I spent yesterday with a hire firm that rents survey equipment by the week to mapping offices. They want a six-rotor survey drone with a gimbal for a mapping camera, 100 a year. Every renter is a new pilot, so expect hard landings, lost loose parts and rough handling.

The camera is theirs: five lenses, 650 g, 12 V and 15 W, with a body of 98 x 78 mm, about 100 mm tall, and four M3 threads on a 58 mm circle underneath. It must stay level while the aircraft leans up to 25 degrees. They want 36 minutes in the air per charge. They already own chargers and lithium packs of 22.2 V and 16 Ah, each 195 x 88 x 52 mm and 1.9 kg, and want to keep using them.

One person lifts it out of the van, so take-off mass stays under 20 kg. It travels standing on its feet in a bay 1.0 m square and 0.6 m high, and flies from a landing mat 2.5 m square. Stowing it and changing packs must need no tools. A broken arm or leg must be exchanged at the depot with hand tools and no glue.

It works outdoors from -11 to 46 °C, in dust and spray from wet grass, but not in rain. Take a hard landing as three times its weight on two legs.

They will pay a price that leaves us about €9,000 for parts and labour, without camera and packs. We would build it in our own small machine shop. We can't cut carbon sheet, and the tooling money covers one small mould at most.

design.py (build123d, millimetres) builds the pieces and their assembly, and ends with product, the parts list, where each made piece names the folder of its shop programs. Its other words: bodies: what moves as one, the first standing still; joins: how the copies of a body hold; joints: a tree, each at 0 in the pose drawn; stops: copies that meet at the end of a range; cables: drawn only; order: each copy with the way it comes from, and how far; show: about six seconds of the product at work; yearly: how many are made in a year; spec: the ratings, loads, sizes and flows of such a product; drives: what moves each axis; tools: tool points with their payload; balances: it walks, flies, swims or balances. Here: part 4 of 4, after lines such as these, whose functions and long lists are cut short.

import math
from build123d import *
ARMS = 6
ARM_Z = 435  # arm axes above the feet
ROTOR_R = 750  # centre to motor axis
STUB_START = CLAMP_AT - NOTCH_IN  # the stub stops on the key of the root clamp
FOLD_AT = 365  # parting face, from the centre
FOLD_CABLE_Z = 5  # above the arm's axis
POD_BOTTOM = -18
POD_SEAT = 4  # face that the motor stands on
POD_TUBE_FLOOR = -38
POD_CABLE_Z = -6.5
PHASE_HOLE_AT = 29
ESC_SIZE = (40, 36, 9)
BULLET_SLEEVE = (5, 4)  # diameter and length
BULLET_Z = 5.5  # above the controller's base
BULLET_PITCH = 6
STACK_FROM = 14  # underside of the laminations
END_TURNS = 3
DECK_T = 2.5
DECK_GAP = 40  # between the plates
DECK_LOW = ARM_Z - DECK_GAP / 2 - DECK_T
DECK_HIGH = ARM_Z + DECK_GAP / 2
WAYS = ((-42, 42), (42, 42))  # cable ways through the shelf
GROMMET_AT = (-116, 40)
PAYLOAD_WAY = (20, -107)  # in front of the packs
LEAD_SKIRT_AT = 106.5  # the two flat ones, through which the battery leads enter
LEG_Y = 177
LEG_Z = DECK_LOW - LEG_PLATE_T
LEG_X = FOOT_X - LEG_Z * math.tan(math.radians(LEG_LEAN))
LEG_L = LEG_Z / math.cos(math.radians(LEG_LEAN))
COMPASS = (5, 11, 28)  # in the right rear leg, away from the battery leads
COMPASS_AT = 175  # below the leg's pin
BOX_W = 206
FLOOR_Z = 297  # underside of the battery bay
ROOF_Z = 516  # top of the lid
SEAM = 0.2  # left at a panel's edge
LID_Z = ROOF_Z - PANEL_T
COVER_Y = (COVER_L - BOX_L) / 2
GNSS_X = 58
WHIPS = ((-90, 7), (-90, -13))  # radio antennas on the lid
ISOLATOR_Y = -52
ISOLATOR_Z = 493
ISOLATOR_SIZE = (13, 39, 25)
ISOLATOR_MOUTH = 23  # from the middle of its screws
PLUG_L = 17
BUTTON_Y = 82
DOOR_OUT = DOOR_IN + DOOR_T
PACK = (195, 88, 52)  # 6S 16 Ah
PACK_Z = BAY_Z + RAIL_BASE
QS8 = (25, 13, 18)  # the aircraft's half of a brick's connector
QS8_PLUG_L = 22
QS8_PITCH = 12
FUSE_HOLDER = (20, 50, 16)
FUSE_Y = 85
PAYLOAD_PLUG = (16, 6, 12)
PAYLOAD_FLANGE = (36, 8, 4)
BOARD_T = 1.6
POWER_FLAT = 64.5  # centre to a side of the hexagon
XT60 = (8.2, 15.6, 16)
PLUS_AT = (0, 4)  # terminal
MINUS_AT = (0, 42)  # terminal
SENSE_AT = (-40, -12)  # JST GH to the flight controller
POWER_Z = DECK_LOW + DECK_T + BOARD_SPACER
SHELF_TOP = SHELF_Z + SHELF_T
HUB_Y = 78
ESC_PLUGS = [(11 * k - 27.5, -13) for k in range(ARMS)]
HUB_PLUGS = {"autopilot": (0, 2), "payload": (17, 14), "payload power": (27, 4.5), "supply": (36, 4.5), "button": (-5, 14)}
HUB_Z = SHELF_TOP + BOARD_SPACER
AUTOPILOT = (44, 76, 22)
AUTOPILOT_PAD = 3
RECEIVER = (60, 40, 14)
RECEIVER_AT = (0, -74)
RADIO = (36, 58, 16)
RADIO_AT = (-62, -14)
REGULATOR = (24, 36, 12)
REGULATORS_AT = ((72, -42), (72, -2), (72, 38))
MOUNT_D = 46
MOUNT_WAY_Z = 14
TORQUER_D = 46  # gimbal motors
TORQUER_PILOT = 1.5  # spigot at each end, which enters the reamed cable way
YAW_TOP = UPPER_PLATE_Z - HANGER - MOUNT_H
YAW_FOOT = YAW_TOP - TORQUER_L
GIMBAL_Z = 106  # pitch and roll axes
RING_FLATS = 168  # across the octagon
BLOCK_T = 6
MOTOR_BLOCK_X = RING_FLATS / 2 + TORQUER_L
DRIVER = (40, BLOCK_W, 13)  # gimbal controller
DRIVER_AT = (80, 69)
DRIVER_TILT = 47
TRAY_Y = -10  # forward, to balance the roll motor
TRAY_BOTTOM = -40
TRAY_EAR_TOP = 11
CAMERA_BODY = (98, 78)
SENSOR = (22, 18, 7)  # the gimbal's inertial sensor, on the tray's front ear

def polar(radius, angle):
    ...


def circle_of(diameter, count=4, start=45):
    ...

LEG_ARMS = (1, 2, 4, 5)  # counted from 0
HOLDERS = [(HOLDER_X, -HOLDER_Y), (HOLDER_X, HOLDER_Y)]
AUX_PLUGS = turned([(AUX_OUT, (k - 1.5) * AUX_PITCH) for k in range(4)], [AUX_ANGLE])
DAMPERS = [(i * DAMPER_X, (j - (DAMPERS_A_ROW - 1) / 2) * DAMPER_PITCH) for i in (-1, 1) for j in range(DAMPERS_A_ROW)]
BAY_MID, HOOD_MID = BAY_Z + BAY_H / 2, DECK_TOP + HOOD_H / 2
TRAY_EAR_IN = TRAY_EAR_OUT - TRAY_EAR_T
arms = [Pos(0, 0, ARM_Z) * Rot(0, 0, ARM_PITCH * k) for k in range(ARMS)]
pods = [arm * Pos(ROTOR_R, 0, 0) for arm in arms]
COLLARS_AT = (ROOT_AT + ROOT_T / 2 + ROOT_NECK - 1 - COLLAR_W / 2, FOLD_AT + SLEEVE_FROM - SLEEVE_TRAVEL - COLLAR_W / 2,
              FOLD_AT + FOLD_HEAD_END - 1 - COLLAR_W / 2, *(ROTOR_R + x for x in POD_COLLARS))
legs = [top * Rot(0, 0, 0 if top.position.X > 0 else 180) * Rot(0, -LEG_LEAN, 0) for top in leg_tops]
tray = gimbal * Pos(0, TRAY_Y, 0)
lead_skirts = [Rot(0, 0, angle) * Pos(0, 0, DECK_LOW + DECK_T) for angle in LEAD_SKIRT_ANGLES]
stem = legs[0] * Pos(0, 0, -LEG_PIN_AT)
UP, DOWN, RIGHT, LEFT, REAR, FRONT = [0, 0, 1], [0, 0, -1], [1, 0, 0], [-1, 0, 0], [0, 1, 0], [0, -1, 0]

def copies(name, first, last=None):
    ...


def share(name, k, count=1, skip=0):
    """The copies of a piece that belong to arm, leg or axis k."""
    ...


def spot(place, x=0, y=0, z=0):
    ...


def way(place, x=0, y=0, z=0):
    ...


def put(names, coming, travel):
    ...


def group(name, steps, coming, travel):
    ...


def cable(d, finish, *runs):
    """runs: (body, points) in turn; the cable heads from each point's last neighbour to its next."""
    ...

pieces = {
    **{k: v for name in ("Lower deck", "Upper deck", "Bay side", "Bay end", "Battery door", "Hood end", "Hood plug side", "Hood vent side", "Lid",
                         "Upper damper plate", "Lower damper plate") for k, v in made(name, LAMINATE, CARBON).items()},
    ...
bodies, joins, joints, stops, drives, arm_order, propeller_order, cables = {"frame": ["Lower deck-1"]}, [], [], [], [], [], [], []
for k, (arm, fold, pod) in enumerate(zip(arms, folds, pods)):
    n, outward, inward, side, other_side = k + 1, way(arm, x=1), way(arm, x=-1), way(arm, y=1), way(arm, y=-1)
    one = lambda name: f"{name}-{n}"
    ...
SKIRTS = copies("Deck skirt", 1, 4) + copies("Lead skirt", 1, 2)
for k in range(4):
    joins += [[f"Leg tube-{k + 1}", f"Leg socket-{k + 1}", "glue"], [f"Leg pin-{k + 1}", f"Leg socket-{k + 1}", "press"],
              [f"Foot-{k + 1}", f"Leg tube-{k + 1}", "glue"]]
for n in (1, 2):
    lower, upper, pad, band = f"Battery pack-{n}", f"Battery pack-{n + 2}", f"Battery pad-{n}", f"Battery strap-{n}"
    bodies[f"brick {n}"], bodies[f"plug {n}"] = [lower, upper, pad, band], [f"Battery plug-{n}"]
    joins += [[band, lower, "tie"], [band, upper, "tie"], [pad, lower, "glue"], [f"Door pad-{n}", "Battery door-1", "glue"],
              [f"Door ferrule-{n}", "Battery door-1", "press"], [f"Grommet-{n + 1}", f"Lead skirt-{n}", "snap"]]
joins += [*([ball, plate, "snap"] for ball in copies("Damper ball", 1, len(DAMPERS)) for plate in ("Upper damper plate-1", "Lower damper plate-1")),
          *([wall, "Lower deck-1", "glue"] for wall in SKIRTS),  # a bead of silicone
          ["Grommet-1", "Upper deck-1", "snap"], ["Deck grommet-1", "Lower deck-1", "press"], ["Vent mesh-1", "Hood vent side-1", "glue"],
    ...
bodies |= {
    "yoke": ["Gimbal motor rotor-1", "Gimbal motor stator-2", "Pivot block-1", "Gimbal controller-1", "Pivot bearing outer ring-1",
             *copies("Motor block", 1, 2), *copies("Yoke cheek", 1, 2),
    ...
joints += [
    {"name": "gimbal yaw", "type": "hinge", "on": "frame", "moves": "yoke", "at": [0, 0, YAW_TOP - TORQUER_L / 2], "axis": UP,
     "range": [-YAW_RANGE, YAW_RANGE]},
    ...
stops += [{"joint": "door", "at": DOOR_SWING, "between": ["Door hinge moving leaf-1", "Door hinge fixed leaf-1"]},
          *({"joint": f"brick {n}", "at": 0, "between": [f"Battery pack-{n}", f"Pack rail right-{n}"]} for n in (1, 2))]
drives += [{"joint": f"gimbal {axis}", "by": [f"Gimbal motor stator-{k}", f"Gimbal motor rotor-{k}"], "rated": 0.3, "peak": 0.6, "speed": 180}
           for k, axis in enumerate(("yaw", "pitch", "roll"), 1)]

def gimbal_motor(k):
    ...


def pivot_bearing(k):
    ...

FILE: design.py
gimbal_order = [
    {"put": ["Pitch ring-1"]}, put(["Sleeve grommet-3"], LEFT, 10), put(["Sleeve grommet-4"], REAR, 10),
    put(gimbal_motor(2), RIGHT, 10), put(copies("Gimbal rotor screw", 5, 8), LEFT, 15),
    {"group": "tray", "steps": [{"put": ["Camera tray-1"]}, put(["Sleeve grommet-5"], FRONT, 10), put(gimbal_motor(3), REAR, 10),
                    put(copies("Gimbal rotor screw", 9, 12), FRONT, 15)]},
    {"put": ["@tray"], "path": [[0, -TORQUER_PILOT - SEAM, 0], [0, 0, 60]]},
    put(copies("Gimbal stator screw", 5, 8), REAR, 15), put(["Spacer-2"], FRONT, 15), put(pivot_bearing(2), FRONT, 10),
    put(["Pivot screw-2"], FRONT, 20),
    put(["Mapping camera-1"], UP, 70), put(copies("Camera screw", 1, 4), DOWN, 10),
    put(["Gimbal sensor-1"], UP, 10), put(copies("Sensor screw", 1, 2), UP, 15),
    put(["Motor block-2"], RIGHT, 10), put(["Sleeve grommet-2"], RIGHT, 10), put(copies("Gimbal stator screw", 1, 4), RIGHT, 15),
    *group("pivot", [{"put": ["Pivot block-1"]}, put(["Spacer-1"], RIGHT, 10), put(pivot_bearing(1), LEFT, 10)], LEFT, 10),
    put(["Pivot screw-1"], LEFT, 20),
    put(["Yoke cheek-1"], FRONT, 80), put(copies("Yoke screw", 3, 6), FRONT, 12), put(["Gimbal controller-1"], REAR, 80),
    put(copies("Yoke screw", 7, 8), FRONT, 12),
    *group("yaw", [{"put": ["Motor block-1"]}, put(["Sleeve grommet-1"], DOWN, 10), put(gimbal_motor(1), UP, 10),
                   put(copies("Gimbal rotor screw", 1, 4), DOWN, 15), put(["Yaw mount-1"], UP, 10), put(["Sleeve grommet-6"], RIGHT, 10),
                   put(copies("Yaw screw", 1, 4), UP, 50)], UP, 20),
    put(copies("Yoke screw", 1, 2), FRONT, 12), put(["Yoke cheek-2"], REAR, 80), put(copies("Yoke screw", 9, 16), REAR, 12),
    put(copies("Hanger", 1, 4), UP, 10), put(["Lower damper plate-1"], UP, 40), put(copies("Damper ball", 1, len(DAMPERS)), UP, 10),
    put(["Upper damper plate-1"], UP, 10), put(copies("Mount screw", 1, 4), UP, 10)]

shelf_order = [
    {"put": ["Shelf-1"]}, put(["Satellite receiver-1", "Radio-1", *copies("Avionics regulator", 1, 2), "Payload regulator-1", "Autopilot pad-1",
                               *copies("Board spacer", 11, 14), *copies("Shelf grommet", 1, 2)], UP, 10),
    put(copies("Module screw", 1, 10) + copies("Board screw", 11, 14), DOWN, 15), put(["Flight controller-1", "Hub board-1"], UP, 25),
    put(copies("Board nut", 11, 14), UP, 10)]


def leg_order(k):
    n, down = k + 1, way(legs[k], z=-1)
    compass = [] if k else group("compass", [{"put": ["Compass stem-1"]}, put(["Compass-1"], way(stem, x=1), 10)], down, LEG_L)
    steps = [{"put": [f"Leg socket-{n}"]}, put([f"Leg tube-{n}"], down, 45), *compass, put([f"Leg pin-{n}"], way(legs[k], y=1), 30),
             put([f"Foot-{n}"], down, 30), put([f"Leg plate-{n}"], UP, 10), put(share("Leg screw", k, 4), UP, 15)]
    screws = share("Root screw", LEG_ARMS[k], 2) + share("Leg plate screw", k, 2)
    return [*group(f"leg {n}", steps, DOWN, 10), put(screws, DOWN, LEG_Z)]


order = [
    {"put": ["Lower deck-1"]},
    put(copies("Lower post", 1, 4) + copies("Pack rail right", 3, 4) + copies("Pack rail left", 3, 4), DOWN, 20),
    put(copies("Post screw", 1, 4) + copies("Rail screw", 9, 16) + copies("Battery socket", 1, 2), UP, 15),
    put([*copies("Deck pillar", 1, 6), *copies("Root socket", 1, 6), *copies("Socket holder", 1, 2), *copies("String fuse", 1, 2),
         *copies("Board spacer", 1, 6), "Sleeve grommet-7", "Deck grommet-1"], UP, 20),
    put(copies("Pillar screw", 1, 6) + copies("Holder screw", 1, 4) + copies("Fuse screw", 1, 4) + copies("Board screw", 1, 6), DOWN, 15),
    put([name for k in range(ARMS) if k not in LEG_ARMS for name in share("Root screw", k, 2)], DOWN, 15),
    *(step for k in range(4) for step in leg_order(k)),
    put(copies("Leg plate nut", 1, 8) + copies("Holder nut", 1, 4), UP, 25),
    *(step for k in range(ARMS) for step in group(f"clamp {k + 1}", [{"put": [f"Root clamp-{k + 1}"]}, put([f"Tube key-{4 * k + 1}"], DOWN, 12)], UP, 30)),
    *(put([name], way(arm, x=1), 170) for k, arm in enumerate(arms) for name in (f"Stub tube-{k + 1}", f"Arm collar-{len(COLLARS_AT) * k + 1}")),
    put(copies("Root clamp", 7, 12), UP, 30), put(SKIRTS, UP, 45),
    *(put([f"Grommet-{n}"], way(p, x=1), 10) for n, p in enumerate(lead_skirts, 2)),
    *group("upper deck", [{"put": ["Upper deck-1"]}, put(copies("Upper post", 1, 4) + ["Grommet-1"] + copies("Board spacer", 7, 10), UP, 10),
                          put(copies("Post screw", 5, 8) + copies("Board screw", 7, 10), DOWN, 15)], UP, 30),
    put(copies("Clamp bolt", 1, 12), DOWN, 60),
    put(copies("Pillar screw", 7, 12) + copies("Root screw", 13, 24) + copies("Clamp nut", 1, 12), UP, 20),
    *arm_order,
    *group("power board", [{"put": ["Power board-1"]}, put(copies("Arm outlet", 1, 6), UP, 10)], UP, 100), put(copies("Board nut", 1, 6), UP, 10),
    *({"put": [f"Arm plug-{k + 1}"], "path": [way(arm, x=8), [0, 0, 20], way(arm, x=-25), [0, 0, 80]]} for k, arm in enumerate(arms)),
    *group("shelf", shelf_order, UP, 60), put(copies("Board nut", 7, 10), UP, 10),
    *group("plug side", [{"put": ["Hood plug side-1"]}, put(["Isolator socket-1"], LEFT, 10), put(copies("Isolator screw", 1, 2), RIGHT, 10)], UP,
           60),
    *group("vent side", [{"put": ["Hood vent side-1"]}, put(["Safety button-1"], RIGHT, 25), put(["Button nut-1", "Vent mesh-1"], LEFT, 20)],
           UP, 60),
    put(["Hood end-1", "Hood end-2"], UP, 60), put(["Bay side-1"], DOWN, 120), put(["Bay end-1", "Bay end-2"], DOWN, 120),
    put(copies("Hood screw", 1, 4) + copies("Bay screw", 1, 4), LEFT, 10), put(copies("Hood screw", 5, 8), RIGHT, 10),
    put(copies("Hood screw", 9, 10) + copies("Bay screw", 5, 8), FRONT, 10), put(copies("Hood screw", 11, 12) + copies("Bay screw", 9, 12), REAR, 10),
    *group("lid", [{"put": ["Lid-1"]}, put(copies("Satellite antenna", 1, 2) + copies("Radio antenna", 1, 2), UP, 12),
                   put(copies("Antenna nut", 1, 2), DOWN, 10),
                   put(["Antenna cover-1"], UP, 10), put(copies("Cover screw", 1, 4), DOWN, 10)], UP, 20), put(copies("Lid screw", 1, 4), UP, 20),
    *group("floor", [{"put": ["Bay floor-1"]}, put([*copies("Payload spacer", 1, 4), "Payload socket-1"], DOWN, 20),
                     put(copies("Payload screw", 1, 4) + copies("Payload socket screw", 1, 2), UP, 15),
                     put(copies("Pack rail right", 1, 2) + copies("Pack rail left", 1, 2), UP, 15),
                     put(copies("Rail screw", 1, 8), DOWN, 15)], DOWN, 30),
    put(copies("Post screw", 9, 12), DOWN, 15),
    *(step for n in (1, 2) for step in group(f"brick {n}", [{"put": [f"Battery pack-{n}"]}, put([f"Battery pad-{n}"], UP, 10),
                                                            put([f"Battery pack-{n + 2}"], UP, 10),
                                                            {"put": [f"Battery strap-{n}"], "in_place": "wound"}], RIGHT, 260)),
    *group("door", [{"put": ["Door hinge fixed leaf-1", "Door hinge moving leaf-1"]}, put(["Battery door-1"], LEFT, 10),
                    put(copies("Hinge screw", 1, 3) + copies("Door pad", 1, 2), LEFT, 12), put(copies("Hinge nut", 1, 3), RIGHT, 10),
                    *(put([f"Door ferrule-{n}", f"Door thumb screw-{n}"], RIGHT, 10) for n in (1, 2))], RIGHT, 30),
    put(copies("Sill screw", 1, 3), DOWN, 10),
    *group("gimbal", gimbal_order, DOWN, 40), put(copies("Gimbal screw", 1, 4), DOWN, 12), put(["Payload plug-1"], DOWN, 10),
    put(copies("Battery plug", 1, 2), DOWN, 15), put(["Isolator plug-1"], REAR, 15),
    *propeller_order, put(copies("Carrier screw, thread lock", 1, 24), UP, 20)]

# - 44.4 V (50.4 full), 43 A in hover, 71 A at the motors' rated torque, 204 A for seconds at their peak: two strings of two protected packs
#   > QS8 connectors (110 A, 180 A peak; 102 A a string) > a slow 80 A fuse in each string > isolator plug, one pole a string
#   > power board's 250 A terminals and shunts. Pulling the isolator cuts every drive; the safety button and the radio's motor cut act
#   through the flight controller.
# - Six XT60 outlets, each fused 40 A, 12 A rated and 34 A peak > 14 AWG pair in each arm, in a braided sleeve through the fold > bullet plugs
#   > speed controller (60 A) > three phase leads with bullet plugs > stator. Throttle: hub board > signal lead.
# - Four XT30 outlets, each fused 5 A by itself: radio; two avionics regulators, 5 V 5 A each > the flight controller's two supply inputs;
#   payload regulator. The flight controller feeds the satellite receiver and the compass, and reads the sense lead.
#   The heading comes from the compass in the leg; the two satellite antennas give the position.
# - 12 V 8 A, for payload and buzzer only > hub board's XT30 pair > payload socket (10 A) > gimbal controller's terminals > yaw, pitch and roll
#   motors (4.5 A in all) with their encoders, the inertial sensor on the tray, and the camera (1.25 A).
RED, DARK, GREY = "red plastic", "black rubber", "grey plastic"
BOARD_TOP, PLUG_TOP, UNDER_DECK = POWER_Z + BOARD_T, HUB_Z + BOARD_T + 5, DECK_HIGH - 6
SOCKET_TOP, PLUG_FOOT, POLE = DECK_LOW + QS8[2], DECK_LOW - QS8_PLUG_L, QS8_PITCH / 2
(WAY_LEFT, WAY_Y), (WAY_RIGHT, _) = WAYS
BULLET_END, SLACK_R = ESC_SIZE[0] / 2 + BULLET_SLEEVE[1], 7


def on_hub(place, z=PLUG_TOP):
    return place[0], place[1] + HUB_Y, z


def through_arm(k, y, z, *ends):
    """Three loose turns in the stub give the slack for folding; then through the fold and the arm tube to the speed controller."""
    turns = [(STUB_START + 28 + 10.5 * j, *polar(SLACK_R, math.degrees(math.atan2(z, y)) + 60 * (j + 1))) for j in range(17)]
    stub = [(STUB_START + 6, y, z), *turns, (FOLD_AT - 40, y, z + FOLD_CABLE_Z), (FOLD_AT - 14, y, z + FOLD_CABLE_Z + 1)]
    tube = [(FOLD_AT + 30, y, z + FOLD_CABLE_Z + 1), (560, y, z - 7), (ROTOR_R + POD_TUBE_FLOOR - 8, y, z + POD_CABLE_Z),
            (ROTOR_R + POD_TUBE_FLOOR + 3, y, z + POD_CABLE_Z - 0.5), *((ROTOR_R + x, v, w) for x, v, w in ends)]
    return ("frame", [spot(arms[k], *p) for p in stub]), (f"arm {k + 1}", [spot(arms[k], *p) for p in tube])


for k, (arm, pod) in enumerate(zip(arms, pods)):
    plug_end, plug_z = POWER_FLAT + 0.5 + XT60[2], BOARD_TOP + XT60[0] / 2 - ARM_Z
    for y, colour in ((-2.2, RED), (2.2, DARK)):
        cables.append(cable(3.5, colour, ("frame", [spot(arm, plug_end, 1.6 * y, plug_z), spot(arm, plug_end + 10, 1.4 * y, plug_z + 1.5)]),
                            *through_arm(k, y, -1.5, (-BULLET_END, math.copysign(BULLET_PITCH / 2, y), POD_BOTTOM + BULLET_Z))))
    place, side = ESC_PLUGS[(4, 5, 0, 1, 2, 3)[k]], (1, 1, -1, -1, -1, 1)[k]
    x, y = side * WAY_RIGHT + (k % 3 - 1) * 3, WAY_Y + 7
    across = [[(60, 30, UNDER_DECK - 10)], [], [], [(-62, 30, UNDER_DECK - 4)], [(-48, 20, UNDER_DECK - 2), (-34, -30, UNDER_DECK)],
              [(44, 22, UNDER_DECK - 2), (32, -30, UNDER_DECK)]][k]
    cables.append(cable(2, GREY, ("frame", [on_hub(place), on_hub((place[0], place[1] - 2), PLUG_TOP + 9),
                                            ((place[0] + x) / 2, y + 7, PLUG_TOP + 19), (x, y, PLUG_TOP + 4), (x, y, DECK_HIGH),
                                            *across, spot(arm, 84, 0, 6)]),
                        *through_arm(k, 0, 3, (-BULLET_END + 2, 0, POD_BOTTOM + ESC_SIZE[2] + 4), (-14, 0, POD_BOTTOM + ESC_SIZE[2]))))
    for side, (x, y), colour in zip((0, 1, -1), circle_of(3.7, 3, 0), ("yellow plastic", RED, DARK)):
        points = ((BULLET_END, side * BULLET_PITCH, POD_BOTTOM + BULLET_Z), (PHASE_HOLE_AT + x, y, -2), (PHASE_HOLE_AT + x, y, POD_SEAT + 2),
                  (PHASE_HOLE_AT + x / 2 - 1, 1.5 * y, STACK_FROM - END_TURNS))
        cables.append(cable(3, colour, (f"arm {k + 1}", [spot(pod, *p) for p in points])))

for s, (x, y), wall in zip((-1, 1), HOLDERS, lead_skirts):  # the front brick is one string, the rear brick the other
    face, lower, upper = PACK[0] / 2, PACK_Z + PACK[2] - 11, PACK_Z + PACK[2] + 19
    cables += [cable(5, RED, ("frame", [(face + u, y + 3, (lower + upper) / 2 + v) for u, v in circle_of(upper - lower, 8, -90)[:5]])),  # series link
               *(cable(5, colour, ("frame", [(face, y - 3, z), (DOOR_OUT + 10, y - 3, z), (x + u - 8, y - 1, (z + PLUG_FOOT) / 2 - 2),
                                             (x + u, y, PLUG_FOOT)])) for colour, z, u in ((DARK, upper, -POLE), (RED, lower, POLE)))]
    pole, side, (gx, gy), fuse_top = ISOLATOR_Z + s * POLE, -(BOX_W + ISOLATOR_SIZE[0]) / 2, GROMMET_AT, DECK_LOW + DECK_T + FUSE_HOLDER[2]
    to_minus = [(60, -28, UNDER_DECK - 6), (30, 14, UNDER_DECK - 2)] if s < 0 else [(64, 42, UNDER_DECK - 6), (28, 46, UNDER_DECK - 6)]
    to_grommet = [(-62, -62, UNDER_DECK - 2), (-86, -10, UNDER_DECK - 5)] if s < 0 else [(-66, 62, UNDER_DECK - 4), (-86, 50, UNDER_DECK - 8)]
    low, high = ([spot(wall, LEAD_SKIRT_AT + u, 0, DECK_GAP / 2 + z) for u in (8, -8)] for z in (-2.6, 2.6))
    cables += [
        cable(5, DARK, ("frame", [(x - POLE, y, SOCKET_TOP), (x - POLE - 6, y + s * 11, SOCKET_TOP + 14), (119, s * 58, SOCKET_TOP + 8), *low,
                                  *to_minus, (MINUS_AT[0] + 4, MINUS_AT[1] + 3 * s, BOARD_TOP + 10)])),
        cable(5, RED, ("frame", [(x + POLE, y, SOCKET_TOP), (x + POLE - 2, y + s * 10, SOCKET_TOP + 16), (138, s * 60, SOCKET_TOP + 16),
                                 (116, s * 63, SOCKET_TOP + 10), *high, (66, s * 54, UNDER_DECK - 4), (35, s * (FUSE_Y - 8), fuse_top + 15),
                                 (18, s * FUSE_Y, fuse_top)])),
        cable(5, RED, ("frame", [(-18, s * FUSE_Y, fuse_top), (-34, s * (FUSE_Y - 6), fuse_top + 13), *to_grommet,
                                 (gx + 13, gy + 8 + 3 * s, UNDER_DECK - 9), (gx, gy + 3 * s, DECK_HIGH), (gx + 2, gy + 4 * s, 478 + 4 * s),
                                 (side - 2, gy - 16 + 3 * s, pole + 5 + 2 * s), (side, ISOLATOR_Y + ISOLATOR_MOUTH + PLUG_L, pole)])),
        cable(5, RED, ("frame", [(-BOX_W / 2, ISOLATOR_Y, pole), (-86, ISOLATOR_Y + 1, pole), (-58, -28, pole + 4),
                                 (WAY_LEFT + 3 * s, 18, ISOLATOR_Z + 4), (WAY_LEFT + 3 * s, WAY_Y - 5, SHELF_TOP + 8),
                                 (WAY_LEFT + 3 * s + 1, WAY_Y - 5, DECK_HIGH - 2), (PLUS_AT[0] - 3, PLUS_AT[1] + 2.6 * s, BOARD_TOP + 10)]))]

MODULE_Z, AUTOPILOT_TOP = SHELF_TOP + 7, SHELF_TOP + AUTOPILOT_PAD + 15
for k, ((x, y), plug) in enumerate(zip(REGULATORS_AT, AUX_PLUGS)):
    roof, x0 = SHELF_TOP + REGULATOR[2], WAY_RIGHT - 3 + 3 * k
    cables.append(cable(2.5, RED, ("frame", [(*plug, BOARD_TOP + 12), (x0, WAY_Y - 9, UNDER_DECK), (x0, WAY_Y - 6, SHELF_TOP),
                                             (x0 + 3, WAY_Y - 10, roof + 8),
                                             ((x0 + x) / 2 + 2, (WAY_Y + y) / 2 - 10, roof + 20), (x - 2, y - 6, roof + 10), (x, y - 8, roof)])))
cables += [
    cable(2.5, RED, ("frame", [(*AUX_PLUGS[3], BOARD_TOP + 12), (24, 32, UNDER_DECK - 4), (-20, 36, UNDER_DECK - 2),
                               (WAY_LEFT + 1, WAY_Y + 2, DECK_HIGH), (WAY_LEFT - 2, WAY_Y + 2, SHELF_TOP + 6), (-56, 38, MODULE_Z + 12),
                               (-66, 26, MODULE_Z + 4), (-68, RADIO_AT[1] + RADIO[1] / 2, MODULE_Z)])),
    cable(2.5, GREY, ("frame", [*(spot(stem, x, 0, z) for x, z in ((5, COMPASS[2] - COMPASS_AT), (6, -100), (6, -8), (6, 6), (1, 24), (0, 34))),
                                (LEG_X, LEG_Y, DECK_LOW + 1), (LEG_X + 4, LEG_Y - 6, DECK_LOW + 5.3), (LEG_X + 15, LEG_Y - 24, DECK_LOW + 7),
                                (115, 110, DECK_LOW + 10), (111, 78, ARM_Z - 3),
                                *(spot(lead_skirts[1], LEAD_SKIRT_AT + u, 4.5, DECK_GAP / 2) for u in (8, -8)),
                                (54, 46, UNDER_DECK - 6), (WAY_RIGHT - 5, WAY_Y + 1, DECK_HIGH), (WAY_RIGHT - 7, WAY_Y, SHELF_TOP + 6),
                                (28, 36, AUTOPILOT_TOP + 12), (16, 31, AUTOPILOT_TOP + 11), (12, 29, AUTOPILOT_TOP)]))]
cables += [cable(2.5, GREY, ("frame", points)) for points in (
    *([(x - REGULATOR[0] / 2, y, MODULE_Z), (42, (y - 25) / 2, MODULE_Z + 2), (AUTOPILOT[0] / 2, y / 4 - 18, MODULE_Z + 4)]
      for x, y in REGULATORS_AT[:2]),
    [(REGULATORS_AT[2][0], REGULATORS_AT[2][1] + REGULATOR[1] / 2, MODULE_Z), (68, 68, MODULE_Z + 10), (48, HUB_Y + 2, PLUG_TOP + 20),
     on_hub(HUB_PLUGS["supply"], PLUG_TOP + 6)],
    [(*SENSE_AT, BOARD_TOP + 5), (SENSE_AT[0] - 3, SENSE_AT[1] + 8, BOARD_TOP + 16), (WAY_LEFT - 7, WAY_Y - 12, UNDER_DECK - 4),
     (WAY_LEFT - 8, WAY_Y, SHELF_TOP), (WAY_LEFT - 2, WAY_Y, AUTOPILOT_TOP + 10),
     (-22, 32, AUTOPILOT_TOP + 16), (-12, 29, AUTOPILOT_TOP)],
    [(0, 29, AUTOPILOT_TOP), (0, 35, AUTOPILOT_TOP + 12), (0, 56, AUTOPILOT_TOP + 18), on_hub((HUB_PLUGS["autopilot"][0], -6), PLUG_TOP + 12),
     on_hub(HUB_PLUGS["autopilot"])],
    *([(x, -29, AUTOPILOT_TOP), (x, -33, AUTOPILOT_TOP + 10), (x, -46, AUTOPILOT_TOP + 15), (x, -59, AUTOPILOT_TOP + 7),
       (x, -62, SHELF_TOP + RECEIVER[2])] for x in (0, 12)),
    [(-AUTOPILOT[0] / 2, -20, MODULE_Z + 3), (RADIO_AT[0] + RADIO[0] / 2, -20, MODULE_Z + 3)],
    [on_hub(HUB_PLUGS["payload"]), on_hub((20, 12), PLUG_TOP + 12), on_hub((29, 2), PLUG_TOP + 19)],  # joins the payload's lead
    [on_hub(HUB_PLUGS["button"]), (2, HUB_Y + 16, PLUG_TOP + 14), (40, HUB_Y + 16, PLUG_TOP + 22), (70, BUTTON_Y + 1, HOOD_MID),
     (BOX_W / 2 - 18, BUTTON_Y, HOOD_MID)])]
cables += [cable(2, DARK, ("frame", points)) for points in (  # antenna leads, each with a loop that lets the lid lift off
    *([(s * RECEIVER[0] / 2, RECEIVER_AT[1] - 8, MODULE_Z), (s * 46, COVER_Y + 6, MODULE_Z + 2), (s * 72, COVER_Y - 8, MODULE_Z + 9),
       (s * 88, COVER_Y + 4, MODULE_Z + 16), (s * 76, COVER_Y + 18, MODULE_Z + 22), (s * (GNSS_X + 3), COVER_Y + 7, LID_Z - 14),
       (s * GNSS_X, COVER_Y, LID_Z - 3), (s * GNSS_X, COVER_Y, ROOF_Z)] for s in (-1, 1)),
    *([(-72, y, SHELF_TOP + RADIO[2]), (-72, y + 6, z), (-75, y + 32, z + 2), (-84, y + 44, z), (x - 3, y + 32, z - 2), (x - 2, y + 8, z + 2),
       (x, y, ROOF_Z - 14), (x, y, ROOF_Z - 8)] for (x, y), z in zip(WHIPS, (ROOF_Z - 22, ROOF_Z - 28))))]

DRIVER_ENDS = [(DRIVER_AT[0] + x, GIMBAL_Z + DRIVER_AT[1] + z) for x, z in (polar(s * DRIVER[0] / 2, -DRIVER_TILT) for s in (-1, 1))]
(TOP_X, TOP_Z), (LOW_X, LOW_Z), RING_OUT = *DRIVER_ENDS, RING_FLATS / 2
PAYLOAD_PLUG_FOOT = FLOOR_Z - PAYLOAD_FLANGE[2] - PAYLOAD_PLUG[2]
cables += [
    cable(4, DARK, ("frame", [on_hub(HUB_PLUGS["payload power"], PLUG_TOP + 6), on_hub((29, 2), PLUG_TOP + 19), (42, 62, PLUG_TOP + 25),
                              (WAY_RIGHT + 7, WAY_Y + 3, PLUG_TOP + 4), (WAY_RIGHT + 7, WAY_Y, DECK_HIGH),
                              (WAY_RIGHT + 10, WAY_Y - 18, UNDER_DECK + 1), (20, -50, UNDER_DECK + 2),
                              (PAYLOAD_WAY[0] - 2, PAYLOAD_WAY[1] + 10, UNDER_DECK - 6), (*PAYLOAD_WAY, DECK_LOW + 8), (*PAYLOAD_WAY, DECK_LOW - 12),
                              (*PAYLOAD_WAY, FLOOR_Z + PAYLOAD_PLUG[2])])),
    cable(4, DARK, ("frame", [(*PAYLOAD_WAY, PAYLOAD_PLUG_FOOT), (PAYLOAD_WAY[0] + 2, PAYLOAD_WAY[1] - 1, PAYLOAD_PLUG_FOOT - 10),
                              (40, -106, 252), (72, -90, 238), (74, -36, 240),
                              (44, -2, YAW_TOP + MOUNT_WAY_Z), (MOUNT_D / 2 - 4, 0, YAW_TOP + MOUNT_WAY_Z),
                              (4, -1, YAW_TOP + 10), (0, -1.5, YAW_TOP)]),
          ("yoke", [(0, -1.5, YAW_FOOT - BLOCK_T), (5, -2, YAW_FOOT - 18), (22, -4, YAW_FOOT - 22), (50, -6, TOP_Z + 6), (TOP_X, -6, TOP_Z)])),
    cable(2, GREY, ("frame", [(0, 2, YAW_TOP - 1)]),
          ("yoke", [(0, 2, YAW_FOOT - BLOCK_T), (5, 3, YAW_FOOT - 16), (22, 5, YAW_FOOT - 19), (50, 6, TOP_Z + 6), (TOP_X, 6, TOP_Z)])),
    cable(2, GREY, ("yoke", [(LOW_X, 8, LOW_Z), (LOW_X + 8, 5, LOW_Z - 14), (MOTOR_BLOCK_X - 3, 0, GIMBAL_Z + TORQUER_D / 2)]))]


def to_tray(x):
    """Round the outside of the ring and in through the roll motor's shaft."""
    return "ring", [(46 + x, 66 + x, GIMBAL_Z + 4), (24, RING_OUT + 10 + x, GIMBAL_Z + 3), (7, RING_OUT + 13 + x, GIMBAL_Z),
                    (-x, RING_OUT + 3, GIMBAL_Z), (-x, RING_OUT - 8, GIMBAL_Z)]


SIDE_OF_CAMERA = CAMERA_BODY[0] / 2 + 3
for y, last in ((2.3, [("ring", [(40, 70, GIMBAL_Z + 5), (TORQUER_D / 2, RING_OUT - 9, GIMBAL_Z)])]),
                (0, [to_tray(-1.2), ("camera", [spot(tray, 1.2, TRAY_EAR_IN), spot(tray, 1.2, CAMERA_BODY[1] / 2)])]),
                (-2.3, [to_tray(1.2), ("camera", [spot(tray, *p) for p in ((-1.2, TRAY_EAR_IN), (-9, 46), (-36, 43), (-SIDE_OF_CAMERA, 28),
                                                                           (-SIDE_OF_CAMERA, -28, 4), (-36, -46, 11),
                                                                           (-SENSOR[0] / 2, -52, TRAY_EAR_TOP + 3))])])):
    cables.append(cable(2.2, DARK, ("yoke", [(LOW_X, y - 4, LOW_Z), (MOTOR_BLOCK_X + 6, y - 2, LOW_Z - 22),
                                             (MOTOR_BLOCK_X + 19, y, GIMBAL_Z + 12), (MOTOR_BLOCK_X + 13, y, GIMBAL_Z + 1),
                                             (MOTOR_BLOCK_X + 2, y, GIMBAL_Z)]),
                        ("ring", [(RING_OUT - 3, y, GIMBAL_Z), (RING_OUT - 13 + y, y + 4, GIMBAL_Z + 1), (RING_OUT - 15 + y, 22, GIMBAL_Z + 3)]),
                        *last))

product = {
    "name": "Survey hexacopter drone with gimbal camera", "yearly": 100, "pieces": pieces, "bodies": bodies, "joins": joins, "joints": joints,
    "stops": stops, "drives": drives,
    "cables": cables, "order": order, "balances": True,
    "tools": [{"on": "Camera tray-1", "at": [0, TRAY_Y, GIMBAL_Z + TRAY_BOTTOM], "payload_kg": 0.65}],
    "show": [{"move": {**{f"rotor {n}": 1080 * step for n in range(1, ARMS + 1)}, "gimbal yaw": yaw, "gimbal pitch": pitch, "gimbal roll": roll},
              "seconds": 1.5, "steady": True}
             for step, (yaw, pitch, roll) in enumerate(((0, 25, 0), (60, 0, 25), (-60, -25, -20), (0, 0, 0)), 1)],
    "spec": {"grams": 17000, "volts": 44.4, "watts": 1900, "run_hours": 0.6, "use": "outdoor, vehicle", "celsius": [-11, 46], "rpm": 2400},
}
